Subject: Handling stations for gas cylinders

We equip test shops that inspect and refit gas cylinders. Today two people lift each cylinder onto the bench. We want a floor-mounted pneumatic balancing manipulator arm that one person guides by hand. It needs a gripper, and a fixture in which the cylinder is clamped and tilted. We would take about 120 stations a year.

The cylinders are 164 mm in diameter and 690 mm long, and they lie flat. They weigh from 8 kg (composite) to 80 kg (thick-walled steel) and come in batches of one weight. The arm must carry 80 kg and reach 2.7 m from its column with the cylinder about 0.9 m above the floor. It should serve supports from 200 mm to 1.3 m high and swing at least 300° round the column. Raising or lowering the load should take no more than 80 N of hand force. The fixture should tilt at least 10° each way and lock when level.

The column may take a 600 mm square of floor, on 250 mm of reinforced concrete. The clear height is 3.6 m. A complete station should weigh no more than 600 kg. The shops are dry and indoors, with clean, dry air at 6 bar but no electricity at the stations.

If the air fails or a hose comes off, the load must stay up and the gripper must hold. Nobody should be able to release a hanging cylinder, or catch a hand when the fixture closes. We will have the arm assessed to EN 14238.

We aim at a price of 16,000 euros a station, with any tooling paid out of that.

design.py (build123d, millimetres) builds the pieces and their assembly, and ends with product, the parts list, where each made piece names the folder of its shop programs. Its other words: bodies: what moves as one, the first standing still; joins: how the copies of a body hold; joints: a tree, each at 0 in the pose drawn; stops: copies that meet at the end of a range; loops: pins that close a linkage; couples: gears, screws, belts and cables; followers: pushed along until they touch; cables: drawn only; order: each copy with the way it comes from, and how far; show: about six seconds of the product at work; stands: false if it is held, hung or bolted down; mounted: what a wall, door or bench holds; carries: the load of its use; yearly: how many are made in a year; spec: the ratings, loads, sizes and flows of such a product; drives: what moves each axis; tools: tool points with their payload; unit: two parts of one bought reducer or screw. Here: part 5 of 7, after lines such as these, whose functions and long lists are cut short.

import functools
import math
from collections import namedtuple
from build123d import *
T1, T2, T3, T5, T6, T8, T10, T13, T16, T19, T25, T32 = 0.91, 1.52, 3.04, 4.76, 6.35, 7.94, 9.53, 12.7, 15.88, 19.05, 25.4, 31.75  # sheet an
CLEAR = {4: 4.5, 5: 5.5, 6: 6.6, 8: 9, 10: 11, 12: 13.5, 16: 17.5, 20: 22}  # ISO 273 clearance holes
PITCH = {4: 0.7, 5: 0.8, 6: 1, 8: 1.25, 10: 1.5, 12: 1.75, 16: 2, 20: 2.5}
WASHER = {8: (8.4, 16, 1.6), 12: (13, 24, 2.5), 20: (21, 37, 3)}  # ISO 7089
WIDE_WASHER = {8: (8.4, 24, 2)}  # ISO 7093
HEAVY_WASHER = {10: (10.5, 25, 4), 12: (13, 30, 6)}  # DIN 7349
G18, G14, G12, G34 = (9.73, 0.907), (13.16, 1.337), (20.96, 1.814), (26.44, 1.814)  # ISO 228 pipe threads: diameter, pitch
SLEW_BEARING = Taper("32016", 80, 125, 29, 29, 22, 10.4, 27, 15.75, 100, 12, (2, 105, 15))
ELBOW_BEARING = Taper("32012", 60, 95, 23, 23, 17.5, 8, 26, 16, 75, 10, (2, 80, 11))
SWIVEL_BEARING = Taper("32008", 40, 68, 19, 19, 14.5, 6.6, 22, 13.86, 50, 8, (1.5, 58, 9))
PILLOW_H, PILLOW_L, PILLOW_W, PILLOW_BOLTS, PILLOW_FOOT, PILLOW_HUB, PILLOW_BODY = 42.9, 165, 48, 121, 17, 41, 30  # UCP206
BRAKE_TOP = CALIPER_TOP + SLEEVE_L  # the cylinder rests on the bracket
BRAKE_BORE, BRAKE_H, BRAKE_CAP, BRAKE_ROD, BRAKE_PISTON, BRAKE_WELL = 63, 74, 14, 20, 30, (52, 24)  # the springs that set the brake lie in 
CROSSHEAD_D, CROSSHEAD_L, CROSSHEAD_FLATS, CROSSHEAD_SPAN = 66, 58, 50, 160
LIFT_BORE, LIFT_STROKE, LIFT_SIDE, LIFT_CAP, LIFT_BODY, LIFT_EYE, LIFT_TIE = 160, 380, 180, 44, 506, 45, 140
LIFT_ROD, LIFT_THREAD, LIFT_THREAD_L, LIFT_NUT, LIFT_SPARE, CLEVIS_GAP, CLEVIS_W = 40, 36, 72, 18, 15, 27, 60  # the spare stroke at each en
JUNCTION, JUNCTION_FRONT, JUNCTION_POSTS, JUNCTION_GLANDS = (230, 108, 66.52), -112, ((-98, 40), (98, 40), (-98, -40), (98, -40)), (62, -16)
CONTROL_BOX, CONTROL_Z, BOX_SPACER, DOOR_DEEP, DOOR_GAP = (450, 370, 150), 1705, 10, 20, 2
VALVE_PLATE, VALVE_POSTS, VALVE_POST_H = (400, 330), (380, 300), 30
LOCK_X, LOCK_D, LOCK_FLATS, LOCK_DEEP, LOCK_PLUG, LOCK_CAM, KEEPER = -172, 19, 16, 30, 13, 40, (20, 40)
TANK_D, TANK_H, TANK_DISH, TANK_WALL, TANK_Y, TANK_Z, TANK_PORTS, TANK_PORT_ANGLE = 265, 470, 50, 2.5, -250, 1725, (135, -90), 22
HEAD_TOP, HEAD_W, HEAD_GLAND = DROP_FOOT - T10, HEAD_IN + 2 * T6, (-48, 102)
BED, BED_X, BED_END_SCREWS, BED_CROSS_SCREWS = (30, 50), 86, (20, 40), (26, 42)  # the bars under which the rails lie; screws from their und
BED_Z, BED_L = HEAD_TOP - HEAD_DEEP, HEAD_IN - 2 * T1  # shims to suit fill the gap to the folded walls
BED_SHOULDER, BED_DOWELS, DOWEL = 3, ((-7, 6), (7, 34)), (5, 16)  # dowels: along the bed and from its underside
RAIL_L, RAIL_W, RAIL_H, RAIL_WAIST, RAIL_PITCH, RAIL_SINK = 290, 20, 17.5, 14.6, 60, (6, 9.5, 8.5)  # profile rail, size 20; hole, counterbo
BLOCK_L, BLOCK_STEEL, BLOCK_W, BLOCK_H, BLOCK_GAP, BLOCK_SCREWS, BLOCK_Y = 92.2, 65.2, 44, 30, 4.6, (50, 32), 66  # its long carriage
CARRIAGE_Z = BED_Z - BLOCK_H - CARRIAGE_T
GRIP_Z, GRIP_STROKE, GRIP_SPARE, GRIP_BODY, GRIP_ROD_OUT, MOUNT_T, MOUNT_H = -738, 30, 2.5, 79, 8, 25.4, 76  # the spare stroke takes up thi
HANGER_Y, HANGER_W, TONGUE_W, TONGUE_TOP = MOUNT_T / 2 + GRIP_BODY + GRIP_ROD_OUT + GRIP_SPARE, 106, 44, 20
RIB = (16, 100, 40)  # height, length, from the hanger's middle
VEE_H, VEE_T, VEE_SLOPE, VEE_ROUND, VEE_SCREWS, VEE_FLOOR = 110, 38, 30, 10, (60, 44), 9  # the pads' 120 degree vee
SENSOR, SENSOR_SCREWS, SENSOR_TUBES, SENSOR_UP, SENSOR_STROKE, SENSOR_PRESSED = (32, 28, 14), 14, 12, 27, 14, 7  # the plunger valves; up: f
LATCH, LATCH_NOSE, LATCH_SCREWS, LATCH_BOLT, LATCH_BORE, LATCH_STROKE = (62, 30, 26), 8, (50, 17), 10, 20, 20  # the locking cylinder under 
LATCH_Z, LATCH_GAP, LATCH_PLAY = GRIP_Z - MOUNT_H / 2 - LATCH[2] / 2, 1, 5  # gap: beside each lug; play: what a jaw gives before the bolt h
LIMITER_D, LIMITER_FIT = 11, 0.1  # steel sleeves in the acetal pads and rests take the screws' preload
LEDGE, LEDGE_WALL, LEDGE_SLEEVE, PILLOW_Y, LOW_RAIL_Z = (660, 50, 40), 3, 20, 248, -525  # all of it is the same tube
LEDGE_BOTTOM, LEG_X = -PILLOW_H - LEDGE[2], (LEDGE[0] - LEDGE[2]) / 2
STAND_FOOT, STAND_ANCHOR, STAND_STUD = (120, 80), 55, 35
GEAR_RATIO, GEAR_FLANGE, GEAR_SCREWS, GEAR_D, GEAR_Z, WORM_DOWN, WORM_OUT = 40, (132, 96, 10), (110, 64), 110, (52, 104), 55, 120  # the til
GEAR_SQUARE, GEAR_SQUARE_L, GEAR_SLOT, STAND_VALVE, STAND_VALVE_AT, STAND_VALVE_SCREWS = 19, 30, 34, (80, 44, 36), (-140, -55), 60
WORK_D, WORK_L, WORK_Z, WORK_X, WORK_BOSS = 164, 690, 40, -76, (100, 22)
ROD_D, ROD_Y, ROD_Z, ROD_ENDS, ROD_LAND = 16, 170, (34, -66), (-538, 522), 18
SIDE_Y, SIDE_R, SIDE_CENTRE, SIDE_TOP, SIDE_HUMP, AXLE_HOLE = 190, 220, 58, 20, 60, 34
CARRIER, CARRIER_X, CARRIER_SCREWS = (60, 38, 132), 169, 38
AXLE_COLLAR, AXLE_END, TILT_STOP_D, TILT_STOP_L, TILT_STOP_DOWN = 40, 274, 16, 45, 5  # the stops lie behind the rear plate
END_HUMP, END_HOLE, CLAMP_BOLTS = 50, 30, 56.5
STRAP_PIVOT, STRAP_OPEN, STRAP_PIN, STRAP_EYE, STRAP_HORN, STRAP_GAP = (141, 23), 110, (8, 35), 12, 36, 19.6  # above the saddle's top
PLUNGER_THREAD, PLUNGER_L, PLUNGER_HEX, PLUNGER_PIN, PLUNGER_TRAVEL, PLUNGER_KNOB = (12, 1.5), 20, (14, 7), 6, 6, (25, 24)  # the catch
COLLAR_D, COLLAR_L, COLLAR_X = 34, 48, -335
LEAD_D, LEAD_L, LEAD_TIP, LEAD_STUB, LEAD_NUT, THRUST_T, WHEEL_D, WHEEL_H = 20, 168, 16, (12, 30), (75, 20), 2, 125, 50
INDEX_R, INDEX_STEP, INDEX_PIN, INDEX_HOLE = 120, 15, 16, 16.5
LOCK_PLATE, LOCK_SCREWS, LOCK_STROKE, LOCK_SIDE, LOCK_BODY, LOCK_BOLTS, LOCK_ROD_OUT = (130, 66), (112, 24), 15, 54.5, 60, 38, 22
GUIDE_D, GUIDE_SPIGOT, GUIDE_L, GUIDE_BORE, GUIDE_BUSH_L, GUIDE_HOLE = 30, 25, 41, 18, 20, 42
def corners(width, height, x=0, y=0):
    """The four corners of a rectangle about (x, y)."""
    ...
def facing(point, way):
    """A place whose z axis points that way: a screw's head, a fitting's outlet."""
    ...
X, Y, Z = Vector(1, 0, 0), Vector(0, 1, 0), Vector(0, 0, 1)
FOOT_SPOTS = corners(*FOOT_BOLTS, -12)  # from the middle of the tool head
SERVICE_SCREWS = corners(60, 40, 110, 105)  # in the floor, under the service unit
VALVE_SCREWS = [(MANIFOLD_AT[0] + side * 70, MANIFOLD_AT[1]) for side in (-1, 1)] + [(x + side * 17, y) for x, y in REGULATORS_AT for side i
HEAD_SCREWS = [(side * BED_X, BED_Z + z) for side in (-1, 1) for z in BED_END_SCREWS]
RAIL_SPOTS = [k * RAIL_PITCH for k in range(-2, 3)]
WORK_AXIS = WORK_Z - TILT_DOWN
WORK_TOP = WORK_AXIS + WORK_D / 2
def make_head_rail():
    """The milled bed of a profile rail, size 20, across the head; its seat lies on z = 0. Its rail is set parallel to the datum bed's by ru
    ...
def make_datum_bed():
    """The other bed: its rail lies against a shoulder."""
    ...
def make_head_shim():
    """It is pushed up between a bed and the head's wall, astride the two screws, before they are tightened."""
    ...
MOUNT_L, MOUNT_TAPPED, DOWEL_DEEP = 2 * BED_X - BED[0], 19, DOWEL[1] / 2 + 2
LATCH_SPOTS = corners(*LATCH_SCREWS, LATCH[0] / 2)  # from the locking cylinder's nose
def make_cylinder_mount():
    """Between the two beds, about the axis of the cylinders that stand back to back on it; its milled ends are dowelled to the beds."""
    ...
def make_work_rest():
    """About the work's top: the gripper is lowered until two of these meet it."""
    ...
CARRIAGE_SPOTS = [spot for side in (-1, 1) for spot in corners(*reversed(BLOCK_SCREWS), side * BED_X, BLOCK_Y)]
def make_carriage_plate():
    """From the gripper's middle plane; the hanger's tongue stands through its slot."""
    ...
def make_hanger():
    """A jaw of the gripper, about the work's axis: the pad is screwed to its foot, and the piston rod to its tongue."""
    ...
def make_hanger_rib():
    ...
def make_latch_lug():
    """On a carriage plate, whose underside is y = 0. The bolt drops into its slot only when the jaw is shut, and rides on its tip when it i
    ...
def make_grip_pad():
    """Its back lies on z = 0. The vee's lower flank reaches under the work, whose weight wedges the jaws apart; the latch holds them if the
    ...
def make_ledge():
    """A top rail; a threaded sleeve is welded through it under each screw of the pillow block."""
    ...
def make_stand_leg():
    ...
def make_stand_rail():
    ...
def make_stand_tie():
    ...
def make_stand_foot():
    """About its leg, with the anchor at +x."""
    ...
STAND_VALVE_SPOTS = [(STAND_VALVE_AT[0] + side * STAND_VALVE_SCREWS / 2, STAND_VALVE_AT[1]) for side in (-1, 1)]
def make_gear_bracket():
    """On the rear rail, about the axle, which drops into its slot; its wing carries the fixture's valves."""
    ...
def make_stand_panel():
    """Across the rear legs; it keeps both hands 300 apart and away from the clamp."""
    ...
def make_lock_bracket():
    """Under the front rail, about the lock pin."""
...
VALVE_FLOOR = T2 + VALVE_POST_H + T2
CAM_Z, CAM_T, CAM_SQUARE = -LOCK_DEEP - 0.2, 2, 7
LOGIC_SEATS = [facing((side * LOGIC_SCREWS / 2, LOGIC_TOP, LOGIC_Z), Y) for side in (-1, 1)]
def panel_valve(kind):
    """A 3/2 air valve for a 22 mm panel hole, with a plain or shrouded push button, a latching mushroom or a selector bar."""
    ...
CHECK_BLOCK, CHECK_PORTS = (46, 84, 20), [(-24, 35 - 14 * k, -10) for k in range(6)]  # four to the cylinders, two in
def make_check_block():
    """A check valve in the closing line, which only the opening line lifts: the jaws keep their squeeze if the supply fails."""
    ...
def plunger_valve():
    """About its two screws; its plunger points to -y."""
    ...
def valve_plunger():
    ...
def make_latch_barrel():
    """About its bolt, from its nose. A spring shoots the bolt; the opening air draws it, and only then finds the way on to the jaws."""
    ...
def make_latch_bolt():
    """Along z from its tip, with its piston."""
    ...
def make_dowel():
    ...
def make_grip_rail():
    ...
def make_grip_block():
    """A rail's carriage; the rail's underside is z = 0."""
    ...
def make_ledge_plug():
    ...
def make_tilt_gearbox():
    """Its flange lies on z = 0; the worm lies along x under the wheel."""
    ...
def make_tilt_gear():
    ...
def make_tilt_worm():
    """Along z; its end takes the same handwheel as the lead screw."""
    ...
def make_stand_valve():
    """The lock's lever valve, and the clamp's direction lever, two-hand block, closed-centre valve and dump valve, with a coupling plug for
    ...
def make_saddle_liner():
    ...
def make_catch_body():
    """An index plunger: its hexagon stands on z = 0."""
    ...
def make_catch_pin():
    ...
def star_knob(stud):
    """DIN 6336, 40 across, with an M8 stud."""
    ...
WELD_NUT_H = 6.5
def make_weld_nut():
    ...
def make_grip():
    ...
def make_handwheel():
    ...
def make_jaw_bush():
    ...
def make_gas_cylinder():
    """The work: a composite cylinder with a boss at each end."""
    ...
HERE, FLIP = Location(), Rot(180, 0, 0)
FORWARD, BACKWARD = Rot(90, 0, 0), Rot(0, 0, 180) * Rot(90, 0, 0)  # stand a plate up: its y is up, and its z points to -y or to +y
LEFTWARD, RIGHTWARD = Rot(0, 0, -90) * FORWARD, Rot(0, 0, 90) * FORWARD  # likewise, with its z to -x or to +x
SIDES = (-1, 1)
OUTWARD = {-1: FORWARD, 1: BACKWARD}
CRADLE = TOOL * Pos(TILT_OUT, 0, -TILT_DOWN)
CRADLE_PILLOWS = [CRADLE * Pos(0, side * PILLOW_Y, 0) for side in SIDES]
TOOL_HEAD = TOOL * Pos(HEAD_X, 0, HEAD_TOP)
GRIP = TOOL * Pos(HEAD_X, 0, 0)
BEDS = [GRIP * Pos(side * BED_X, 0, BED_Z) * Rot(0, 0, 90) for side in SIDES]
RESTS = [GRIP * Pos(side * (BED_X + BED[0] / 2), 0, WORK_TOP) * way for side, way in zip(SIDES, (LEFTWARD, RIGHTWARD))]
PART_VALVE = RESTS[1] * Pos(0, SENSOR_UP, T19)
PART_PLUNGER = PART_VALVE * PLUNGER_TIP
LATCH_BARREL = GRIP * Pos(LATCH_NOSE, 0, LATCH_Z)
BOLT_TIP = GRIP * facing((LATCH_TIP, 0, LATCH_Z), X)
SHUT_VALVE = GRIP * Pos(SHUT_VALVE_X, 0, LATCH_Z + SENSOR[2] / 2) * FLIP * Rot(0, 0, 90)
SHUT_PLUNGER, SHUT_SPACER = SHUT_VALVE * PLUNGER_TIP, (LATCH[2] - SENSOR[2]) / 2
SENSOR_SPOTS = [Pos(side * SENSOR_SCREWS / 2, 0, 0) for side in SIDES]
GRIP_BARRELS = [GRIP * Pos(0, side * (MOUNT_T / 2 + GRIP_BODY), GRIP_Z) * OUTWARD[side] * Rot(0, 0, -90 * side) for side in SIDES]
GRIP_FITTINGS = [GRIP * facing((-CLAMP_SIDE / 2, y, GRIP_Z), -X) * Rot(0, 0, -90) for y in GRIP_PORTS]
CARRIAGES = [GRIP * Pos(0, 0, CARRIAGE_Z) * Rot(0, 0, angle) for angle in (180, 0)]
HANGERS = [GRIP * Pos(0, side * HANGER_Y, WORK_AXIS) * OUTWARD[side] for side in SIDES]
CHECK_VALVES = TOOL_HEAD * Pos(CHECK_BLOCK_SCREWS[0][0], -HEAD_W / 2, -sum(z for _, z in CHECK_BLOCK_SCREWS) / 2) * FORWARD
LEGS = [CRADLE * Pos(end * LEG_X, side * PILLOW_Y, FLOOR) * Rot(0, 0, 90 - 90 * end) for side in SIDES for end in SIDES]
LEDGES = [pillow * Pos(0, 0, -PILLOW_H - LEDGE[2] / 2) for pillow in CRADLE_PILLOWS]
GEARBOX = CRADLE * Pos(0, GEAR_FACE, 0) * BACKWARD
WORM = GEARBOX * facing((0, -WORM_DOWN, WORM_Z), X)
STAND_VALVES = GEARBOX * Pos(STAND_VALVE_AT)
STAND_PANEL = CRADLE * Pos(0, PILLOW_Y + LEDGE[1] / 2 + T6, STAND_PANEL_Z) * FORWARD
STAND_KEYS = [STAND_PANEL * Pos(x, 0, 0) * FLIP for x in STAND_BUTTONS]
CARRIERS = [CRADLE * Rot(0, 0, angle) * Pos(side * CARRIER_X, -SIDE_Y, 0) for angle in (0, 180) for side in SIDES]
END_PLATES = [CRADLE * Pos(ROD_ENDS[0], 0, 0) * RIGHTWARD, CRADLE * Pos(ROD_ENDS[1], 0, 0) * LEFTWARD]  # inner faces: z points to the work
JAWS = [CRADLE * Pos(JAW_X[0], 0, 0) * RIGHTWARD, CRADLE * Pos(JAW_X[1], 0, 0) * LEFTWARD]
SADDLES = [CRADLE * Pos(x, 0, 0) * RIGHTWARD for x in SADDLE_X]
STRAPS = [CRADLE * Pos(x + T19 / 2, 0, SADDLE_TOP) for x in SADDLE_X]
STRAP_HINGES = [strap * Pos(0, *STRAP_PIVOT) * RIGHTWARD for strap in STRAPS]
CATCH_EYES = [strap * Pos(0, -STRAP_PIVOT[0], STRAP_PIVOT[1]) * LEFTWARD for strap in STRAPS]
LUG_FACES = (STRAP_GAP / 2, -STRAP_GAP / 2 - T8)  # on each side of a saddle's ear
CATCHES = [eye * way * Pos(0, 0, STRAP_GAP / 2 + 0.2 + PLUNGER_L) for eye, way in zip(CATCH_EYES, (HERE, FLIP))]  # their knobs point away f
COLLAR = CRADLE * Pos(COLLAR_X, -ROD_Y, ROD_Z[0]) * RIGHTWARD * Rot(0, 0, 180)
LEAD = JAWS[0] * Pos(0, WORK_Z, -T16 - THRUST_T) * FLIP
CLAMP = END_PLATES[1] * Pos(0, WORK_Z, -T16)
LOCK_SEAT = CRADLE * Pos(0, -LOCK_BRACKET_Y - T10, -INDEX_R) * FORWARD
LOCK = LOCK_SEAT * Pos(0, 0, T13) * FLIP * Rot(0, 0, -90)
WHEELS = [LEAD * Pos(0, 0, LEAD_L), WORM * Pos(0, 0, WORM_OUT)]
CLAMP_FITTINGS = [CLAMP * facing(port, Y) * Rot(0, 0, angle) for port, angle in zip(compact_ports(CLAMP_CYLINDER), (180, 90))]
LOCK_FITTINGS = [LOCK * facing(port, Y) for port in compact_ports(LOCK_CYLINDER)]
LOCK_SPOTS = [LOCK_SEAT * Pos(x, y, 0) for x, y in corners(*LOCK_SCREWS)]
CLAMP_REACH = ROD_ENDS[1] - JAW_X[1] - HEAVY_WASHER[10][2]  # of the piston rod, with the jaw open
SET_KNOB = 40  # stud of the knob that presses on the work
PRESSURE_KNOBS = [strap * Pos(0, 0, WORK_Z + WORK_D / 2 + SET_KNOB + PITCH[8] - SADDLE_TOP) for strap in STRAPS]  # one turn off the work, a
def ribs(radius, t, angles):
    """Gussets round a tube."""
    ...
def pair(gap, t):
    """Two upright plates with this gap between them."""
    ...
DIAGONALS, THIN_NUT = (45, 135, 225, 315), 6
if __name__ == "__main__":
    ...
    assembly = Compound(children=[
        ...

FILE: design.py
        *[TOOL_HEAD * Pos(x, y, -T6) * FLIP * lock_nut(10) for x, y in FOOT_SPOTS],  # Foot nut
        CHECK_VALVES * make_check_block(),  # Check valve block-1
        *[CHECK_VALVES * Pos(0, side * 15, CHECK_BLOCK[2]) * cap_screw(5, 25) for side in SIDES],  # Block screw
        BEDS[0] * make_head_rail(),  # Head rail-1
        BEDS[1] * make_datum_bed(),  # Datum bed-1

        *[GRIP * Pos(x * BED_X, side * BED_L / 2, BED_Z) * OUTWARD[side] * make_head_shim() for side in SIDES for x in SIDES],  # Head shim
        *[GRIP * Pos(x, side * HEAD_W / 2, z) * OUTWARD[side] * cap_screw(10, 25) for side in SIDES for x, z in HEAD_SCREWS],  # Head screw
        *[bed * FLIP * make_grip_rail() for bed in BEDS],  # Grip rail
        *[bed * FLIP * Pos(x, 0, RAIL_H - RAIL_SINK[2]) * cap_screw(5, 20) for bed in BEDS for x in RAIL_SPOTS],  # Rail screw
        *[bed * FLIP * Pos(side * BLOCK_Y, 0, 0) * make_grip_block() for side in SIDES for bed in BEDS],  # Grip block
        GRIP * Pos(0, 0, GRIP_Z) * FORWARD * make_cylinder_mount(),  # Cylinder mount-1
        *[GRIP * facing((side * (MOUNT_L - DOWEL[1]) / 2, y, BED_Z + z), X * side) * make_dowel() for side in SIDES for y, z in BED_DOWELS],  # Bed dowel
        *[rest * make_work_rest() for rest in RESTS],  # Work rest
        *[rest * Pos(0, BED_Z + z - WORK_TOP, 0) * ring(CLEAR[8], LIMITER_D + LIMITER_FIT, T19) for rest in RESTS for z in BED_CROSS_SCREWS],  # Rest limiter
        *[rest * Pos(0, BED_Z + z - WORK_TOP, T19) * cap_screw(8, 65) for rest in RESTS for z in BED_CROSS_SCREWS],  # Rest screw
        PART_VALVE * plunger_valve(),  # Part valve-1
        PART_PLUNGER * valve_plunger(),  # Part plunger-1
        *[PART_VALVE * spot * Pos(0, 0, SENSOR[2]) * cap_screw(5, 25) for spot in SENSOR_SPOTS],  # Block screw
        LATCH_BARREL * make_latch_barrel(),  # Latch barrel-1
        BOLT_TIP * make_latch_bolt(),  # Latch bolt-1
        *[LATCH_BARREL * Pos(x, y, -LATCH[2] / 2) * FLIP * cap_screw(4, 35) for x, y in LATCH_SPOTS],  # Latch screw
        SHUT_VALVE * plunger_valve(),  # Shut valve-1
        SHUT_PLUNGER * valve_plunger(),  # Shut plunger-1
        *[SHUT_VALVE * spot * FLIP * ring(5.3, 10, SHUT_SPACER) for spot in SENSOR_SPOTS],  # Shut valve spacer
        *[SHUT_VALVE * spot * Pos(0, 0, SENSOR[2]) * cap_screw(5, 30) for spot in SENSOR_SPOTS],  # Shut valve screw
        *[barrel * compact_barrel(GRIP_CYLINDER, True) for barrel in GRIP_BARRELS],  # Grip barrel
        *[barrel * compact_rod(GRIP_CYLINDER, GRIP_ROD_OUT + GRIP_SPARE, GRIP_SPARE) for barrel in GRIP_BARRELS],  # Grip rod
        *[barrel * Pos(x, y, 0) * cap_screw(6, 90) for barrel in GRIP_BARRELS for x, y in corners(CLAMP_BOLTS, CLAMP_BOLTS)],  # Grip barrel screw
        *[place * push_in_elbow(SMALL_ELBOW) for place in GRIP_FITTINGS],  # Grip fitting
        *[carriage * make_carriage_plate() for carriage in CARRIAGES],  # Carriage plate
        *[carriage * Pos(x, y, 0) * FLIP * cap_screw(5, 14) for carriage in CARRIAGES for x, y in CARRIAGE_SPOTS],  # Carriage screw
        *[carriage * Pos(LATCH_GAP / 2, 0, 0) * RIGHTWARD * make_latch_lug() for carriage in CARRIAGES],  # Latch lug
        *[hanger * make_hanger() for hanger in HANGERS],  # Hanger
        *[GRIP * Pos(k * RIB[2], 0, CARRIAGE_Z) * ribs(HANGER_Y + T13, T6, [side * 90])[0] * make_hanger_rib() for side in SIDES for k in SIDES],  # Hanger rib
        *[hanger * Pos(0, GRIP_Z - WORK_AXIS, T13) * cap_screw(10, 30) for hanger in HANGERS],  # Hanger screw
        *[hanger * FLIP * make_grip_pad() for hanger in HANGERS],  # Grip pad
        *[hanger * FLIP * Pos(x, y, 0) * ring(CLEAR[8], LIMITER_D + LIMITER_FIT, VEE_FLOOR) for hanger in HANGERS for x, y in corners(*VEE_SCREWS)],  # Pad limiter
        *[hanger * FLIP * Pos(x, y, VEE_FLOOR) * cap_screw(8, 20) for hanger in HANGERS for x, y in corners(*VEE_SCREWS)],  # Pad screw
        CRADLE * Pos(WORK_X, 0, WORK_Z) * RIGHTWARD * make_gas_cylinder(),  # Gas cylinder-1
        # the fixture's stand
        *[ledge * make_ledge() for ledge in LEDGES],  # Ledge
        *[ledge * Pos(side * PILLOW_BOLTS / 2, 0, -LEDGE[2] / 2) * ring(12, LEDGE_SLEEVE, LEDGE[2]) for ledge in LEDGES for side in SIDES],  # Ledge sleeve
        *[pillow * Pos(side * PILLOW_BOLTS / 2, 0, PILLOW_FOOT + HEAVY_WASHER[12][2] - PILLOW_H) * cap_screw(12, 45) for pillow in CRADLE_PILLOWS for side in SIDES],  # Ledge screw
        *[ledge * way * Pos(0, 0, LEDGE[0] / 2) * make_ledge_plug() for way in (LEFTWARD, RIGHTWARD) for ledge in LEDGES],  # Ledge plug
        *[leg * Pos(0, 0, T10) * make_stand_leg() for leg in LEGS],  # Stand leg
        *[CRADLE * Pos(0, side * PILLOW_Y, LOW_RAIL_Z) * make_stand_rail() for side in SIDES],  # Stand rail
        *[CRADLE * Pos(side * LEG_X, 0, LOW_RAIL_Z) * Rot(0, 0, 90) * make_stand_tie() for side in SIDES],  # Stand tie
        *[leg * make_stand_foot() for leg in LEGS],  # Stand foot
        *[leg * Pos(STAND_ANCHOR, 0, STAND_STUD) * anchor_stud(12, STAND_STUD) for leg in LEGS],  # Stand anchor
        *[leg * Pos(STAND_ANCHOR, 0, T10) * ring(*WASHER[12]) for leg in LEGS],  # Stand washer
        *[leg * Pos(STAND_ANCHOR, 0, T10 + WASHER[12][2]) * nut(12) for leg in LEGS],  # Stand nut
        GEARBOX * Pos(0, 0, -T10) * make_gear_bracket(),  # Gear bracket-1
        GEARBOX * make_tilt_gearbox(),  # Tilt gearbox-1
        GEARBOX * make_tilt_gear(),  # Tilt gear-1
        WORM * make_tilt_worm(),  # Tilt worm-1
        *[GEARBOX * Pos(x, y, GEAR_FLANGE[2]) * cap_screw(8, 20) for x, y in corners(*GEAR_SCREWS)],  # Gearbox screw
        STAND_VALVES * make_stand_valve(),  # Stand valve-1
        *[GEARBOX * Pos(x, y, STAND_VALVE[2]) * cap_screw(5, 45) for x, y in STAND_VALVE_SPOTS],  # Stand valve screw
        STAND_PANEL * make_stand_panel(),  # Stand panel-1
        *[place * panel_valve("shrouded") for place in STAND_KEYS[::2]],  # Two-hand button
        STAND_KEYS[1] * panel_valve("stop"),  # Stop button-2
        *[place * Pos(0, 0, -T6) * FLIP * hex_nut(22, 26, 5) for place in STAND_KEYS],  # Panel nut
        # cradle
        *[CRADLE * place * make_side_plate() for place in pair(2 * SIDE_Y, T6)],  # Side plate
        CRADLE * FORWARD * Pos(0, 0, SIDE_OUT) * make_axle(),  # Axle-1
        CRADLE * BACKWARD * Pos(0, 0, SIDE_OUT) * make_drive_axle(),  # Drive axle-1
        *[CRADLE * Pos(side * TILT_STOP_X, SIDE_OUT, -TILT_STOP_DOWN) * BACKWARD * make_tilt_stop() for side in SIDES],  # Tilt stop
        *[carrier * make_rod_carrier() for carrier in CARRIERS],  # Rod carrier
        *[carrier * Pos(side * CARRIER_SCREWS / 2, -T6, 0) * FORWARD * cap_screw(12, 30) for carrier in CARRIERS for side in SIDES],  # Carrier screw
        *[carrier * Pos(0, SIDE_Y - ROD_Y, z) * way * Pos(0, 0, ROD_D / 2 + 8) * set_screw(8, 8) for z, way in zip(ROD_Z, (HERE, FLIP)) for carrier in CARRIERS],  # Rod set screw
        *[END_PLATES[0] * Pos(y, z, 0) * make_guide_rod() for y, z in RODS],  # Guide rod
        *[plate * Pos(0, 0, -T16) * make_end_plate() for plate in END_PLATES],  # End plate
        *[plate * Pos(y, z, -T16) * FLIP * make_grip() for plate in END_PLATES for y, z in RODS[:2]],  # Grip
        *[plate * Pos(y, z, -T16) * FLIP * cap_screw(8, 30) for plate in END_PLATES for y, z in RODS[2:]],  # Rod screw
        *[saddle * make_saddle() for saddle in SADDLES],  # Saddle
        *[saddle * make_saddle_liner() for saddle in SADDLES],  # Saddle liner
        SADDLES[0] * facing((-ROD_Y - ROD_D / 2 - 16, ROD_Z[0], T19 / 2), -X) * star_knob(16),  # Saddle knob-1
        SADDLES[1] * facing((-ROD_Y - ROD_D / 2 - 10, ROD_Z[0], T19 / 2), -X) * set_screw(8, 10),  # Collar set screw-1
        COLLAR * Pos(ROD_D / 2 + 10, 0, COLLAR_L / 2) * Rot(0, 90, 0) * set_screw(8, 10),  # Collar set screw-2
        COLLAR * make_rod_collar(),  # Rod collar-1
        *[strap * make_strap() for strap in STRAPS],  # Strap
        *[strap * Pos(0, 0, STRAP_TOP) * make_weld_nut() for strap in STRAPS],  # Weld nut
        *[place * star_knob(SET_KNOB) for place in PRESSURE_KNOBS],  # Pressure knob
        *[hinge * Pos(0, 0, z) * make_hinge_lug() for hinge in STRAP_HINGES for z in LUG_FACES],  # Hinge lug
        *[hinge * Pos(0, 0, -STRAP_PIN[1] / 2) * spring_pin(*STRAP_PIN) for hinge in STRAP_HINGES],  # Strap pin
        *[eye * Pos(0, 0, z) * make_catch_lug() for eye, z in zip(CATCH_EYES, LUG_FACES)],  # Catch lug
        *[catch * make_catch_body() for catch in CATCHES],  # Catch body
        *[catch * make_catch_pin() for catch in CATCHES],  # Catch pin
        *[catch * Pos(0, 0, T8 - 0.2 - PLUNGER_L) * hex_nut(12, 18, THIN_NUT) for catch in CATCHES],  # Catch nut
        # jaws
        *[jaw * Pos(0, 0, -T16) * make_jaw() for jaw in JAWS],  # Jaw
        *[jaw * Pos(y, z, 0) * make_jaw_bush() for jaw in JAWS for y, z in RODS],  # Jaw bush
        *[jaw * Pos(0, WORK_Z, 0) * make_jaw_cup() for jaw in JAWS],  # Jaw cup
        *[jaw * Pos(x, WORK_Z + y, -T16) * FLIP * cap_screw(8, 35) for jaw in JAWS for x, y in CUP_SCREWS],  # Cup screw
        LEAD * make_lead_screw(),  # Lead screw-1
        LEAD * Pos(0, 0, -THRUST_T) * ring(LEAD_TIP + 0.2, 30, THRUST_T),  # Thrust washer-1
        LEAD * Pos(0, 0, -LEAD_JOURNAL) * FLIP * ring(*WIDE_WASHER[8]),  # Lead washer-1
        LEAD * Pos(0, 0, -LEAD_JOURNAL - WIDE_WASHER[8][2]) * FLIP * cap_screw(8, 16),  # Lead end screw-1
        *[wheel * make_handwheel() for wheel in WHEELS],  # Handwheel
        *[wheel * facing((-15, 0, LEAD_PIN_Z - LEAD_L), X) * spring_pin(4, 30) for wheel in WHEELS],  # Handwheel pin
        END_PLATES[0] * Pos(0, WORK_Z, -T16) * FLIP * make_lead_nut(),  # Lead nut-1
        *[plate * Pos(x, y, 0) * cap_screw(8, 30) for plate in END_PLATES for x, y in corners(CLAMP_BOLTS, CLAMP_BOLTS, 0, WORK_Z)],  # End plate screw
        CLAMP * compact_barrel(CLAMP_CYLINDER, False),  # Clamp barrel-1
        CLAMP * compact_rod(CLAMP_CYLINDER, CLAMP_REACH, 0),  # Clamp rod-1
        *[JAWS[1] * Pos(0, WORK_Z, z) * ring(*HEAVY_WASHER[10]) for z in (0, -T16 - HEAVY_WASHER[10][2])],  # Clamp washer
        JAWS[1] * Pos(0, WORK_Z, HEAVY_WASHER[10][2]) * cap_screw(10, 35),  # Clamp screw-1
        *[place * make_throttle_elbow() for place in CLAMP_FITTINGS],  # Clamp fitting
        # tilt lock
        LOCK_SEAT * Pos(0, 0, -T10) * make_lock_bracket(),  # Lock bracket-1
        LOCK_SEAT * make_lock_plate(),  # Lock plate-1
        *[spot * Pos(0, 0, T13) * ring(*WASHER[8]) for spot in LOCK_SPOTS],  # Lock plate washer
        *[spot * Pos(0, 0, T13 + WASHER[8][2]) * cap_screw(8, 25) for spot in LOCK_SPOTS],  # Lock plate screw
        LOCK_SEAT * FLIP * make_lock_guide(),  # Lock guide-1
        *[LOCK_SEAT * FLIP * Pos(0, 0, GUIDE_L - k * GUIDE_BUSH_L) * ring(INDEX_PIN, GUIDE_BORE + 0.06, GUIDE_BUSH_L) for k in (2, 1)],  # Guide bush
        *[place * make_push_in_fitting() for place in LOCK_FITTINGS],  # Lock fitting
        LOCK * compact_barrel(LOCK_CYLINDER, True),  # Lock barrel-1
        LOCK * compact_rod(LOCK_CYLINDER, LOCK_ROD_OUT, LOCK_STROKE),  # Lock rod-1
        *[LOCK * Pos(x, y, -LOCK_BODY) * FLIP * cap_screw(5, 70) for x, y in corners(LOCK_BOLTS, LOCK_BOLTS)],  # Lock barrel screw
        LOCK * Pos(0, 0, LOCK_ROD_OUT) * make_lock_pin(),  # Lock pin-1
    ])


# ================================================================ the product
ORANGE, WHITE, GREY, OLIVE = "#e38b14 paint", "#dcdcd8 paint", "#c9cbc8 paint", "#4f5744 paint"
ZINC, BLACK, GROUND, RUBBER, PLASTIC = "zinc steel", "blackened steel", "ground steel", "black rubber", "black plastic"
S235, S355, C45, ALLOY, SHEET, ALUMINIUM = "mild steel S235", "structural steel S355", "steel C45", "alloy steel 42CrMo4", "steel DC01", "aluminium 6061-T6"


def made(material, finish, *names):
    return {name: {"folder": name.lower().replace(" ", "_"), "material": material, "finish": finish} for name in names}


def standard(size, *names, finish=ZINC):
    return {name: {"bought": size, "finish": finish} for name in names}


def unit(description, material, finish, grams, *threads):
    return {"bought": description, "material": material, "finish": finish, "grams": grams} | ({"threads": list(threads)} if threads else {})


def point(frame, spot=(0, 0, 0)):
    return [round(v, 4) for v in (frame * Pos(spot)).position]


def heading(frame, way):
    return [round(v, 7) for v in ((frame * Pos(way)).position - frame.position).normalized()]


def thread(size, length, frame=HERE, male=False):
    """A thread that runs from a frame's origin along its -z; size is metric coarse, or (diameter, pitch)."""
    d, pitch = size if isinstance(size, tuple) else (size, PITCH[size])
    return {"male": male, "d": d, "pitch": pitch, "from": point(frame), "to": point(frame, (0, 0, -length))}


def stud(size, length, frame=HERE):
    return thread(size, length, frame, male=True)


def copies(name, *numbers):
    return [f"{name}-{k}" for k in numbers]


def every(name, count, first=1):
    return copies(name, *range(first, first + count))


def pivot_parts(name, bearing, cup_grams, cone_grams, nut_grams, size):
    title, fine = f"taper roller bearing {bearing.name}, {bearing.bore} x {bearing.od} x {bearing.width}", (bearing.bore, bearing.nut[0])
    return {f"{name} bearing cup": unit(title, "bearing steel 100Cr6", GROUND, cup_grams), f"{name} bearing cone": unit(title, "bearing steel 100Cr6", GROUND, cone_grams),
            f"{name} seal": unit(f"rotary shaft seal {bearing.shoulder} x {bearing.od} x {bearing.seal}, type A, nbr", "rubber", RUBBER, round(bearing.od * bearing.seal / 20)),
            f"{name} shield": unit(f"grease shield (Nilos ring) for {bearing.name}", "steel", ZINC, round(bearing.od / 3)),
            f"{name} nut": unit(f"slotted nut with locking insert, {size}, M{fine[0]} x {fine[1]}", "steel", BLACK, nut_grams, thread(fine, bearing.nut[2], FLIP))}


def gland_parts(name, size, grams):
    fine, title = (size.thread, 1.5), f"for {size.bore} mm conduit, M{size.thread} x 1.5"
    return {f"{name} gland": unit(f"straight gland {title}", "PA6", PLASTIC, grams, stud(fine, GLAND_THREAD)),
            f"{name} bend gland": unit(f"90 degree gland {title}", "PA6", PLASTIC, 2 * grams, stud(fine, GLAND_THREAD)),
            f"{name} gland nut": unit(f"gland lock nut M{size.thread} x 1.5", "PA6", PLASTIC, grams // 6, thread(fine, GLAND_NUT, FLIP))}


def compact_parts(name, size, barrel_grams, rod_grams, rod_end, tapped_front, option=""):
    title = f"compact air cylinder ISO 21287, {size.bore} x {size.stroke}{option}, 10 bar"
    holes = [thread(size.screw, 2 * size.screw, Pos(x, y, 0)) for x, y in corners(size.bolts, size.bolts) if tapped_front]
    return {f"{name} barrel": unit(title, "aluminium", "#d5d6d2 paint", barrel_grams, *holes, *[thread(G18, 7.5, facing(port, Y)) for port in compact_ports(size)]),
            f"{name} rod": unit(title, "stainless steel", "stainless steel", rod_grams, thread(size.thread, 2 * size.thread, Pos(0, 0, rod_end)))}


PILLOW_BLOCK, ROLLER_BEARING = "pillow block bearing unit for a 30 mm shaft, to the UCP206 pattern", "sealed spherical roller bearing BS2-2207-2RS, 35 x 72 x 28"
LIFT_CYLINDER = f"low-friction tie-rod air cylinder, short series, {LIFT_BORE} x {LIFT_STROKE}, with rear clevis, 10 bar"
BRAKE_CYLINDER = f"single-acting air cylinder {BRAKE_BORE} x 16, pushed out by springs of 1 kN, 10 bar"
CAM_LOCK, HINGE, PANEL_THREAD = "cam lock 19 x 30, cam 40", "butt hinge 60 x 40 x 1.2, steel", stud((22, 1), 12)
PROFILE_RAIL, WORM_GEARBOX = f"profile rail and carriage 20, long, {RAIL_L} long, 21.2 kN", f"self-locking worm gearbox {GEAR_RATIO}:1, 300 N m"
INDEX_PLUNGER, PLUNGER_VALVE = "index plunger M12x1.5, pin 6, travel 6, with rest position", f"3/2 plunger valve, spring return, stroke {SENSOR_STROKE}, switches at 2, 4 mm tube"
LOCKING_CYLINDER = f"locking air cylinder {LATCH_BORE} x {LATCH_STROKE}, bolt {LATCH_BOLT}, shot by its spring, with sequence port, 6 mm tube, 10 bar"
SENSED = ("Part", "Shut", "Low stop")
PIECES = {
    **made(S235, ORANGE, "Base plate", "Base gusset", "Deck plate", "Mast gusset", "Mast bracket", "Head web", "Head cap", "Tail shelf", "Elbow web", "Forearm cap", "Flange gusset",
           "Drop gusset", "Foot plate", "Foot gusset", "Standoff", "Standoff plate", "Junction shelf", "Handle plate", "Handle bow", "Handle upright", "Box tab", "Tool head", "Hanger rib", "Stop pad", "Lug yoke"),
    **made(S355, ORANGE, "Column tube", "Column flange", "Slew housing", "Slew spindle", "Spindle flange", "Mast flange", "Mast tube", "Head cheek", "Upper link", "Lower link", "Link eye", "Tail plate",
           "Elbow cheek", "Elbow housing", "Elbow spindle", "Elbow brake bracket", "Forearm", "Post", "Swivel spindle", "Swivel brake bracket", "Swivel housing", "Drop flange", "Drop tube", "Hanger",
           "Root plate", "Carriage plate", "Latch lug", "Cylinder lug", "Pin cap"),
    **made(S235, ZINC, "Swivel disc", "Bearing spacer", "Slew spacer", "Elbow spacer", "Swivel spacer", "Rod collar"),
    **made(S355, ZINC, "Slew brake bracket", "Slew disc", "Elbow disc"),
    **made(C45, ZINC, "Lift stop", "Swivel dog"),
    **made(C45, BLACK, "Lead screw"),
    **made(ALLOY, ZINC, "Link pin", "Crosshead", "Lock pin", "Stop dog"),
    **made(SHEET, GREY, "Control box", "Door", "Lock keeper"),
    **made(SHEET, ORANGE, "Button box", "Button box cover"),
    **made(SHEET, "#85837f paint", "Junction box", "Junction box cover"),
    **made("galvanised steel DX51D", ZINC, "Valve plate", "Head shim"),
    **made(S235, WHITE, "Side plate", "Ledge", "Strap", "Lock plate", "Stand leg", "Stand rail", "Stand tie", "Stand foot", "Gear bracket", "Lock bracket", "Tilt stop", "Hinge lug", "Catch lug", "Stand panel"),
    **made(S355, WHITE, "Lock guide", "Axle", "Drive axle"),
    **made(ALUMINIUM, "aluminium", "Caliper", "Caliper jaw", "Saddle", "Rod carrier", "Elbow cap", "Head rail", "Datum bed", "Cylinder mount"),
    **made(ALUMINIUM, WHITE, "End plate"),
    **made(ALUMINIUM, OLIVE, "Jaw"),
    **made("hardened shaft steel", "chrome", "Guide rod"),
    **made("acetal (POM)", "#d9d8cc plastic", "Jaw cup", "Grip pad", "Work rest"),
    **made("brass C360", WHITE, "Lead nut"),
    **made(S355, ORANGE, "Slew stop block", "Elbow stop block"), **made(S355, ZINC, "Slew stop lug", "Swivel stop lug"),
    **standard("ROD M20x65", "Anchor stud", finish=BLACK),  # chemical anchors, 170 deep in the floor; only what stands above it is drawn
    **standard("ISO7089 M20", "Anchor washer"), **standard("ISO4032 M20", "Anchor nut"),
    **standard("ROD M12x35", "Stand anchor"), **standard("ISO7089 M12", "Stand washer"), **standard("ISO4032 M12", "Stand nut"),  # likewise, 110 deep
    **standard("ISO4026 M16x16", "Jack screw", finish=BLACK),
    **standard("ISO4017 M16x65", "Column bolt", finish=BLACK), **standard("ISO4017 M16x45", "Deck bolt", finish=BLACK), **standard("ISO4032 M16", "Column nut", "Deck nut", finish=BLACK),
    **standard("ISO4762 M12x45", "Ledge screw"), **standard("ISO4762 M12x70", "Long mast screw", finish=BLACK), **standard("ISO4762 M12x60", "Mast screw", finish=BLACK),
    **standard("ISO4762 M12x35", "Tail screw", finish=BLACK), **standard("ISO4762 M12x30", "Carrier screw", finish=BLACK), **standard("ISO4017 M12x25", "Pin screw"),
    **standard("ISO4032 M12", "Mast nut", finish=BLACK),
    **standard("ISO4017 M10x65", "Caliper bolt"), **standard("ISO4762 M10x35", "Clamp screw"), **standard("ISO4762 M10x35", "Dog screw", finish=BLACK), **standard("ISO4762 M10x30", "Hanger screw", "Foot screw", finish=BLACK),
    **standard("ISO4762 M10x40", "Drop screw", finish=BLACK), **standard("ISO4762 M10x25", "Head screw", finish=BLACK), **standard("ISO7040 M10", "Caliper nut", "Foot nut"),
    **standard("ISO4762 M8x100", "Brake screw"), **standard("ISO4762 M8x35", "Cup screw"), **standard("ISO4762 M8x30", "Rod screw", "End plate screw", "Box screw"), **standard("ISO4762 M8x25", "Lock plate screw"),
    **standard("ISO4762 M8x20", "Slew disc screw", "Elbow disc screw", "Pad screw", "Gearbox screw"), **standard("ISO4762 M8x16", "Handle screw", "Lead end screw"), **standard("ISO4762 M8x16", "Receiver screw", finish=BLACK),
    **standard("ISO7040 M8", "Box nut", finish=BLACK), **standard("ISO7089 M8", "Lock plate washer"), **standard("ISO4762 M8x65", "Rest screw"),
    **standard("ISO4026 M8x8", "Rod set screw", finish=BLACK), **standard("ISO4026 M8x10", "Collar set screw", finish=BLACK),
    **standard("ISO4762 M6x20", "Stop screw", finish=BLACK), **standard("ISO4762 M6x16", "Swivel disc screw", "Junction screw"), **standard("ISO4026 M6x5", "Pillow set screw", finish=BLACK),
    **standard("ISO7380 M6x10", "Plate screw"), **standard("ISO4762 M5x70", "Lock barrel screw"), **standard("ISO4762 M5x25", "Block screw", "Low stop screw"), **standard("ISO4762 M5x45", "Elbow cap screw", "Stand valve screw"),
    **standard("ISO4762 M6x90", "Grip barrel screw"), **standard("ISO4032 M6", "Junction nut"), **standard("ISO4762 M5x20", "Rail screw", finish=BLACK), **standard("ISO4762 M5x14", "Carriage screw", finish=BLACK),
    **standard("ISO7380 M5x10", "Valve screw", "Post screw", "Cover screw", "Logic screw"), **standard("ISO7380 M5x8", "Service screw", "Clip screw", "Cam screw"),
    **standard("ISO7380 M6x16", "Pin head screw"), **standard("ISO4762 M5x30", "Shut valve screw"), **standard("ISO4762 M4x35", "Latch screw"), **standard("ISO2338 5x16", "Bed dowel", finish=GROUND),
    **standard("ISO7380 M4x12", "Tab screw"), **standard("ISO10511 M4", "Tab nut"), **standard("TAPPING 3.5x9.5", "Hinge screw"),
    "Deck pin": unit("slotted spring pin ISO 8752 10 x 24", "spring steel", BLACK, 9), "Handwheel pin": unit("slotted spring pin ISO 8752 4 x 30", "spring steel", BLACK, 1.8),
    "Box washer": unit("large washer ISO 7093 M8", "steel", ZINC, 6), "Lead washer": unit("large washer ISO 7093 M8", "steel", ZINC, 6),
    "Clamp washer": unit("heavy washer DIN 7349 M10", "steel", ZINC, 13), "Pillow washer": unit("heavy washer DIN 7349 M12", "steel", ZINC, 27),
    "Ledge sleeve": unit("round threaded sleeve M12, 20 x 40, for welding", "steel", WHITE, 68, thread(12, LEDGE[2], FLIP)), "Ledge plug": unit("ribbed plug for 50 x 40 x 3 tube", "LDPE", PLASTIC, 9),
    "Strap pin": unit("slotted spring pin ISO 8752 8 x 35", "spring steel", BLACK, 8), "Slew disc pin": unit("slotted spring pin ISO 8752 10 x 20", "spring steel", BLACK, 7.5),
    "Box spacer": unit("spacer sleeve 8.4 x 18 x 10", "steel", BLACK, 12), "Brake sleeve": unit("spacer sleeve 8.4 x 12 x 15", "steel", ZINC, 7),
    "Shut valve spacer": unit("spacer sleeve 5.3 x 10 x 6", "steel", ZINC, 2.6),
    **pivot_parts("Slew", SLEW_BEARING, 390, 880, 400, "size 16"), **pivot_parts("Elbow", ELBOW_BEARING, 190, 400, 170, "size 12"), **pivot_parts("Swivel", SWIVEL_BEARING, 89, 181, 85, "size 8"),

    "Link bearing outer": unit(ROLLER_BEARING, "bearing steel 100Cr6", GROUND, 380), "Link bearing inner": unit(ROLLER_BEARING, "bearing steel 100Cr6", GROUND, 140),
    "Tail pillow block": unit(PILLOW_BLOCK, "cast iron", "#9a9c9c paint", 990), "Cradle pillow block": unit(PILLOW_BLOCK, "cast iron", "#41566f paint", 990),
    "Pillow outer ring": unit(PILLOW_BLOCK, "bearing steel 100Cr6", "bright steel", 170), "Pillow inner ring": unit(PILLOW_BLOCK, "bearing steel 100Cr6", "bright steel", 140, *[thread(6, 5, grub) for grub in GRUBS]),
    "Clevis bush": unit("wrapped composite bush 30 x 34 x 25", "steel", ZINC, 38), "Clevis pin": unit("clevis pin 30 x 66 with head and groove", "steel", ZINC, 425),
    "Clevis circlip": unit("shaft circlip DIN 471 30 x 1.5", "spring steel", BLACK, 3.4) | {"flexible": True},
    "Lift barrel": unit(LIFT_CYLINDER, "aluminium", "aluminium", 13800, *[thread(G34, 18, facing((0, LIFT_SIDE / 2, z), Y)) for z in LIFT_PORTS]),
    "Lift rod": unit(LIFT_CYLINDER, "steel", "chrome", 7700, stud((LIFT_THREAD, 2), LIFT_THREAD_L, Pos(0, 0, LIFT_SHOULDER + LIFT_THREAD_L))),
    "Rod nut": unit("piston rod nut M36 x 2", "steel", ZINC, 220, thread((LIFT_THREAD, 2), LIFT_NUT, FLIP)),
    "Lift valve": unit("pilot-operated precision regulator with spring-closed blocking valve and two-way speed fuse, G3/4, 0.1 to 7 bar", "aluminium", "black paint", 1300, stud(G34, 14),
                       thread(G18, 8, LOWERING_SEAT)),
    "Lowering valve": unit("2/2 air-piloted valve G1/8, normally shut, 4 mm pilot, 10 bar", "aluminium", "black paint", 70, stud(G18, 6), thread(G18, 8, Pos(0, 0, LOWERING_BODY[2]))),
    "Lowering throttle": unit("exhaust throttle G1/8 with silencer, fixed 1.8 mm orifice, 10 bar", "bronze", "bronze", 9, stud(G18, 4.8)),
    "Rise fuse": unit("air fuse G3/4, shuts at 180 litres a minute, resets by a bleed, 10 bar", "aluminium", "aluminium", 110, stud(G34, 14), thread(G34, 16, Pos(0, 0, FUSE_H))),
    "Silencer": unit("sintered silencer G3/4", "bronze", "bronze", 90, stud(G34, 13)),
    "Brake barrel": unit(BRAKE_CYLINDER, "aluminium", "aluminium", 680, thread(G18, 8, facing(BRAKE_PORT, -Y))),
    "Brake piston": unit(BRAKE_CYLINDER, "steel", "chrome", 460, thread(8, 14, Pos(0, 0, PUCK_TOP - BRAKE_TOP) * FLIP)),
    "Brake pad": unit("friction pad 30 x 6 on a steel back, stud M8", "friction lining", "#4a3c30 plastic", 22, stud(8, 10)),
    "Brake puck": unit("friction pad 30 x 22 on a steel back, stud M8", "friction lining", "#4a3c30 plastic", 95, stud(8, 10)),
    "Slew buffer": unit("polyurethane sleeve 24 x 63 x 32, 95 Shore A", "rubber", RUBBER, 100), "Stop buffer": unit("polyurethane sleeve 24 x 90 x 32, 90 Shore A", "rubber", RUBBER, 222),
    "Swivel buffer": unit("polyurethane spring 32 x 17 x 25, 90 Shore A", "rubber", RUBBER, 17), "Lift buffer": unit("polyurethane sleeve 24.4 x 50 x 15, 95 Shore A", "rubber", RUBBER, 26),
    "Saddle liner": unit("polyurethane strip 19 x 3, 80 Shore A", "rubber", RUBBER, 19),
    "Pad limiter": unit("compression limiter for M8, 11 x 9", "steel", ZINC, 2.3), "Rest limiter": unit("compression limiter for M8, 11 x 19", "steel", ZINC, 5),
    "Air inlet": unit("coupling plug G1/2 with a socket for 12 mm tube", "brass", "brass", 70, stud(G12, 14)),
    "Brake fitting": unit("push-in elbow G1/8, 6 mm tube, 10 bar", "brass", "nickel", 14, stud(G18, 6)),
    "Clamp fitting": unit("meter-out flow control elbow G1/8, 6 mm tube, with lock nut, 10 bar", "brass", "nickel", 22, stud(G18, 6)),
    "Grip fitting": unit("push-in elbow G1/8, 6 mm tube, 10 bar", "brass", "nickel", 14, stud(G18, 6)), "Lock fitting": unit("push-in fitting G1/8, 6 mm tube, straight, 10 bar", "brass", "nickel", 14, stud(G18, 6)),
    "Receiver fitting": unit("push-in elbow G1/2, 12 mm tube, 10 bar", "brass", "nickel", 70, stud(G12, LARGE_ELBOW.stud)),
    "Receiver": unit("air receiver 23 litres, 11 bar, with strap feet", "steel", "#6f6f72 paint", 10000, *[thread(8, 8, facing((x, TANK_FOOT, z), Y)) for x, z in TANK_FEET],
                     *[thread(G12, 18, inlet) for inlet in (*TANK_INLETS, TANK_PLUG)], thread(G14, 10, Pos(0, 0, -TANK_H / 2 - TANK_BOSS) * FLIP),
                     thread(G14, 10, Pos(0, RELIEF_Y, TANK_H / 2)), thread(G14, 10, Pos(0, 0, TANK_H / 2 + TANK_BOSS))),
    "Receiver plate": unit("self-adhesive data plate 92 x 65", "aluminium", "aluminium", 16), "Receiver plug": unit("hexagon screw plug G1/2 with seal, DIN 910", "steel", ZINC, 70, stud(G12, 12)),
    "Drain valve": unit("drain ball valve G1/4", "brass", "nickel", 80, stud(G14, 8)), "Relief valve": unit("safety valve G1/4, 8 bar", "brass", "brass", 70, stud(G14, 8)),
    "Receiver gauge": unit("pressure gauge 50, back entry G1/4, 10 bar", "steel", "stainless steel", 90, stud(G14, 8)),
    "Box grommet": unit("rubber grommet 15 x 20 x 1.5", "rubber", RUBBER, 2), "Bracket grommet": unit("rubber grommet 15 x 24 x 5", "rubber", RUBBER, 4),
    "Drain grommet": unit("rubber grommet 4.4 x 7 x 1.5", "rubber", RUBBER, 0.4), "Hub plug": unit("ribbed round plug for a 72 mm bore", "LDPE", PLASTIC, 22),
    "Mast grommet": unit("rubber grommet 15 x 24 x 8", "rubber", RUBBER, 5), "Forearm grommet": unit("rubber grommet 7 x 10 x 4", "rubber", RUBBER, 0.7),
    "Plate post": unit("hexagon standoff M6 x 30", "steel", ZINC, 15, thread(6, 12, FLIP), thread(6, 12, Pos(0, 0, VALVE_POST_H))),
    "Cover post": unit("hexagon standoff M5 x 65", "steel", ZINC, 25, thread(5, 12, FLIP), thread(5, 12, Pos(0, 0, JUNCTION[2] - T2))),
    "Valve manifold": unit("manifold with six air-piloted valves: pressure monitor, run, load, build-up with ramp throttle, set-down and brake, 10 bar", "aluminium", "aluminium", 2350, *[thread(5, 12, Pos(x, y, VALVE_FLOOR) * FLIP) for x, y in VALVE_SCREWS[:2]]),
    "Logic block": unit("air logic block: two-hand, AND, OR and memory elements and a 5/2 valve, 10 bar", "aluminium", "black paint", 550, *[thread(5, 12, seat) for seat in LOGIC_SEATS]),
    "Pilot regulator": unit("precision regulator, 0.1 to 8 bar", "aluminium", "#3a5f8a paint", 300, *[thread(5, 12, Pos(side * 17, 0, 0) * FLIP) for side in SIDES]),
    "Service unit": unit("service unit G1/2: shut-off valve, filter-regulator, mist separator and check valve, automatic drains, 10 bar", "aluminium", "#d5d6d2 paint", 1400,
                         *[thread(5, 8, facing((x, T2 - CONTROL_BOX[1] / 2, z), -Y)) for x, z in SERVICE_SCREWS]),
    "Door lock": unit(CAM_LOCK, "zinc", "chrome", 29, stud((LOCK_D, 1), LOCK_DEEP)), "Door lock nut": unit(CAM_LOCK, "steel", ZINC, 3, thread((LOCK_D, 1), 3, FLIP)),
    "Door lock plug": unit(CAM_LOCK, "zinc", "chrome", 23, thread(5, 10, Pos(0, 0, CAM_Z - CAM_T) * FLIP)), "Door lock cam": unit(CAM_LOCK, "steel", ZINC, 10),
    "Hinge box leaf": unit(HINGE, "steel", ZINC, 17), "Hinge door leaf": unit(HINGE, "steel", ZINC, 12),
    **gland_parts("Large", GLAND_32, 26), **gland_parts("Medium", GLAND_25, 16), **gland_parts("Small", GLAND_20, 10),
    "Conduit clip": unit("rubber-lined clip for 25 mm conduit, M5", "steel", RUBBER, 14), "Conduit tee": unit("conduit clip 25 mm with a 6 mm outlet", "PA6", PLASTIC, 10),
    "Clamp button": unit("3/2 air valve, 22 mm push button", "PBT", "#8f8488 plastic", 45, PANEL_THREAD), "Stop button": unit("3/2 air valve, 22 mm latching mushroom stop button", "PBT", "#c0281e plastic", 55, PANEL_THREAD),
    "Brake selector": unit("3/2 air valve, 22 mm latching selector", "PBT", "white plastic", 45, PANEL_THREAD), "Tool selector": unit("3/2 air valve, 22 mm latching selector", "PBT", "#3b3935 plastic", 45, PANEL_THREAD),
    "Hold selector": unit("3/2 air valve, 22 mm selector with spring return", "PBT", "#3b3935 plastic", 45, PANEL_THREAD),
    "Two-hand button": unit("3/2 air valve, 22 mm push button with shroud", "PBT", "#3b3935 plastic", 50, PANEL_THREAD),
    "Panel nut": unit("panel nut M22 x 1", "PA6", PLASTIC, 1.3, thread((22, 1), 5, FLIP)),
    "Check valve block": unit("pilot-operated check valve with throttles, two outlets a line, 6 mm tube, 10 bar", "aluminium", "black paint", 210),
    **{f"{name} valve": unit(PLUNGER_VALVE, "aluminium", "aluminium", 35) for name in SENSED}, **{f"{name} plunger": unit(PLUNGER_VALVE, "stainless steel", "stainless steel", 6) for name in SENSED},
    "Latch barrel": unit(LOCKING_CYLINDER, "aluminium", "aluminium", 120), "Latch bolt": unit(LOCKING_CYLINDER, "hardened steel", GROUND, 45),
    "Grip rail": unit(PROFILE_RAIL, "steel", GROUND, 640), "Grip block": unit(PROFILE_RAIL, "steel", GROUND, 390, *[thread(5, 6, Pos(x, y, BLOCK_H)) for x, y in corners(*BLOCK_SCREWS)]),
    "Tilt gearbox": unit(WORM_GEARBOX, "cast iron", WHITE, 4200), "Tilt gear": unit(WORM_GEARBOX, "ductile iron", "bright steel", 1400), "Tilt worm": unit(WORM_GEARBOX, "steel", "bright steel", 210),
    "Stand valve": unit("valve block: two 5/2 lever valves, two-hand block, 5/3 closed-centre valve and dump valve, with coupling plug, 10 bar", "aluminium", "aluminium", 420),
    "Catch body": unit(INDEX_PLUNGER, "steel", BLACK, 16, stud(PLUNGER_THREAD, PLUNGER_L)), "Catch pin": unit(INDEX_PLUNGER, "steel", PLASTIC, 16),
    "Catch nut": unit("thin nut ISO 8675 M12 x 1.5", "steel", BLACK, 8, thread(PLUNGER_THREAD, THIN_NUT, FLIP)),
    "Grip": unit("cylindrical handle 28 x 90, black anodised, stud M8", "aluminium", "black paint", 160, stud(8, 30)), "Handwheel": unit("solid handwheel 125 with a steel hub, bore 12, cross-drilled", "bakelite", PLASTIC, 620),
    "Saddle knob": unit("star knob 40, M8x16 stud, DIN 6336", "PA6", PLASTIC, 29, stud(8, 16)),
    "Pressure knob": unit("aluminium star knob 40, M8x40 stud with a nylon tip, DIN 6336", "aluminium", "aluminium", 54, stud(8, SET_KNOB)),
    "Weld nut": unit("square weld nut DIN 928 M8", "steel", WHITE, 7, thread(8, WELD_NUT_H, FLIP)),
    "Guide bush": unit("wrapped composite bush 16 x 18 x 20", "steel", ZINC, 8),
    "Jaw bush": unit("flanged bronze bush 16 x 22 x 32, tin-plated", "sintered bronze", ZINC, 43), "Thrust washer": unit("bronze thrust washer 16 x 30 x 2", "bronze", "bronze", 8),
    **compact_parts("Clamp", CLAMP_CYLINDER, 1850, 620, CLAMP_REACH, True, ", extended rod"), **compact_parts("Lock", LOCK_CYLINDER, 340, 55, LOCK_ROD_OUT, False),
    **compact_parts("Grip", GRIP_CYLINDER, 760, 260, GRIP_ROD_OUT + GRIP_SPARE, False),
    "Gas cylinder": unit("composite gas cylinder, 11 litres", "aluminium and carbon fibre", "black paint", 8000) | {"prop": True},
}
for name, size, length, frame in (("Lead screw", LEAD_D, LEAD_L, Pos(0, 0, LEAD_L)), ("Lock pin", 8, 8, Pos(0, 0, -3))):
    PIECES[name]["threads"] = [stud(size, length, frame)]
PIECES["Lead nut"]["threads"] = [thread(LEAD_D, LEAD_NUT[1], FLIP)]
PIECES["Crosshead"]["threads"] = [thread((LIFT_THREAD, 2), CROSSHEAD_FLATS, facing((0, CROSSHEAD_FLATS / 2, 0), Y))]
BRAKED = (("slew", "mast"), ("elbow", "elbow"), ("swivel", "forearm"))  # each brake, and the body that carries it
GRIP_SIDES, STRAP_ENDS = ("front", "rear"), ("left", "right")


def brake_parts(k):
    return [f"{name}-{k}" for name in ("Caliper", "Caliper jaw", "Caliper bolt", "Caliper nut", "Brake pad", "Brake barrel", "Brake fitting")] + every("Brake screw", 4, 4 * k - 3) + every("Brake sleeve", 4, 4 * k - 3)


def pin_parts(k):
    return [f"{name}-{k}" for name in ("Link pin", "Pin cap", "Pin screw", "Bearing spacer")] + every("Link bearing inner", 2, 2 * k - 1) + every("Pin head screw", 2, 2 * k - 1)


def jaw_parts(k):
    return [f"Jaw-{k}", f"Jaw cup-{k}", *every("Jaw bush", 4, 4 * k - 3), *every("Cup screw", 3, 3 * k - 2)]


def grip_parts(k):
    return [f"{name}-{k}" for name in ("Hanger", "Carriage plate", "Latch lug", "Grip pad", "Grip rod", "Hanger screw")] + [
        copy for name, count in (("Hanger rib", 2), ("Grip block", 2), ("Pad limiter", 4), ("Pad screw", 4), ("Carriage screw", 8)) for copy in every(name, count, count * (k - 1) + 1)]


def strap_parts(k):
    return [f"{name}-{k}" for name in ("Strap", "Weld nut", "Catch lug", "Catch body", "Catch nut")] + every("Hinge lug", 2, 2 * k - 1)


def counted(text):
    """Copies from a list such as "Mast tube, 4 Mast gusset"."""
    return [copy for item in text.split(", ") for copy in (every(item.split(" ", 1)[1], int(item.split()[0])) if item[0].isdigit() else [item if item[-1].isdigit() else item + "-1"])]


BODIES = {
    "pedestal": ["Base plate-1"],  # and the fixture's stand, which is anchored to the same floor
    "mast": counted("Slew spindle, Spindle flange, Slew stop block, Stop dog-1, Slew buffer, "
                    "2 Slew bearing cone, Slew spacer, Slew shield, Slew nut, Mast flange, Mast tube, 6 Mast screw, 2 Long mast screw, 8 Mast nut, 2 Deck plate, 4 Mast gusset, 2 Mast bracket, "
                    "Cylinder lug, Lug yoke, Clevis bush, 2 Deck pin, 4 Deck bolt, 4 Deck nut, 2 Head cheek, 2 Head web, Head cap, 4 Lift stop, 4 Lift buffer, 8 Stop screw, Slew brake bracket, Receiver, 4 Receiver screw, "
                    "2 Receiver fitting, Receiver plate, Receiver plug, Drain valve, Relief valve, Receiver gauge, Control box, 4 Box spacer, 4 Box washer, 4 Box screw, 4 Box nut, 6 Box grommet, 2 Drain grommet, Bracket grommet, Mast grommet, "
                    "4 Plate post, 8 Plate screw, Valve plate, Valve manifold, 2 Pilot regulator, 6 Valve screw, Service unit, 4 Service screw, Lock keeper, 2 Hinge box leaf, "
                    "4 Hinge screw, Large gland-1, Large gland-6, 2 Large gland nut, Small bend gland, Small gland, 2 Small gland nut, Low stop valve, 2 Low stop screw") + pin_parts(1) + pin_parts(2),
    "low stop plunger": ["Low stop plunger-1"],
    "door": counted("Door, Door lock, Door lock nut, 2 Hinge door leaf") + every("Hinge screw", 4, 5),
    "door cam": counted("Door lock plug, Door lock cam, Cam screw"),
    "upper link": counted("Upper link, Link eye-1, Link eye-3, 2 Tail plate, Tail shelf, 2 Stop pad, 2 Conduit clip, Conduit tee, 3 Clip screw, 2 Tail pillow block, 2 Pillow outer ring, 4 Pillow washer, 4 Tail screw")
    + copies("Link bearing outer", 1, 2, 5, 6),
    "lower link": counted("Lower link, Link eye-2, Link eye-4") + copies("Link bearing outer", 3, 4, 7, 8),
    "lift barrel": counted("Lift barrel, Clevis pin, Clevis circlip, Lift valve, Lowering valve, Lowering throttle, Rise fuse, Silencer"),
    "lift rod": counted("Lift rod, Crosshead, Rod nut, 2 Pillow inner ring, 4 Pillow set screw"),
    "elbow": counted("2 Elbow cheek, Elbow web, Elbow housing, Elbow cap, 4 Elbow cap screw, 2 Elbow bearing cup, Elbow seal, Elbow brake bracket, Large gland-2, "
                     "Elbow stop block, Stop dog-2, Stop buffer") + pin_parts(3) + pin_parts(4),
    "forearm": counted("Elbow spindle, 2 Elbow bearing cone, Elbow spacer, Elbow shield, 2 Elbow nut, Elbow disc, 6 Elbow disc screw, Forearm, Forearm cap, Post, Swivel spindle, 2 Swivel bearing cone, Swivel spacer, Swivel shield, "
                       "2 Swivel nut, Swivel brake bracket, Large bend gland, Forearm grommet, Hub plug, 2 Root plate, Swivel dog, Dog screw, Swivel buffer"),
    "tool": counted("Swivel housing, 2 Swivel bearing cup, Swivel seal, Swivel disc, 6 Swivel disc screw, Drop flange, 4 Drop screw, Drop tube, 4 Drop gusset, Foot plate, 4 Foot gusset, Standoff, "
                    "Standoff plate, Junction shelf, Logic block, Handle plate, 4 Handle screw, 2 Handle bow, Handle upright, 4 Box tab, 2 Button box, 2 Button box cover, 8 Tab screw, 8 Tab nut, Clamp button, 3 Brake selector, "
                    "Stop button, Hold selector, 2 Tool selector, 8 Panel nut, Junction box, Junction box cover, 2 Logic screw, 2 Junction screw, 2 Junction nut, 8 Cover post, 8 Post screw, 8 Cover screw, "
                    "2 Medium bend gland, 2 Medium gland, 4 Medium gland nut, Tool head, 4 Foot screw, 4 Foot nut, Check valve block, 4 Block screw, Head rail, Datum bed, 4 Head shim, 8 Head screw, 2 Grip rail, "
                    "10 Rail screw, Cylinder mount, 2 Work rest, 4 Rest limiter, 4 Rest screw, Part valve, 2 Grip barrel, 8 Grip barrel screw, 4 Grip fitting, Gas cylinder, "
                    "4 Bed dowel, Latch barrel, 4 Latch screw, Shut valve, 2 Shut valve spacer, 2 Shut valve screw, Swivel stop lug")
    + every("Large gland", 3, 3) + every("Large gland nut", 2, 3),
    **{f"{side} hanger": grip_parts(k) for k, side in enumerate(GRIP_SIDES, 1)},
    "part plunger": ["Part plunger-1"],
    "latch bolt": ["Latch bolt-1"],
    "shut plunger": ["Shut plunger-1"],
    "cradle": counted("2 Side plate, Axle, Drive axle, 2 Tilt stop, Tilt gear, 4 Rod carrier, 8 Carrier screw, 8 Rod set screw, 4 Guide rod, 2 End plate, 4 Grip, 4 Rod screw, 2 Saddle, 2 Saddle liner, "
                      "2 Strap pin, Saddle knob, 2 Collar set screw, Rod collar, Lead nut, 8 End plate screw, Clamp barrel, 2 Clamp fitting") + every("Pillow inner ring", 2, 3) + every("Pillow set screw", 4, 5),
    "tilt wheel": counted("Tilt worm, Handwheel-2, Handwheel pin-2"),
    **{f"{end} strap": strap_parts(k) for k, end in enumerate(STRAP_ENDS, 1)},
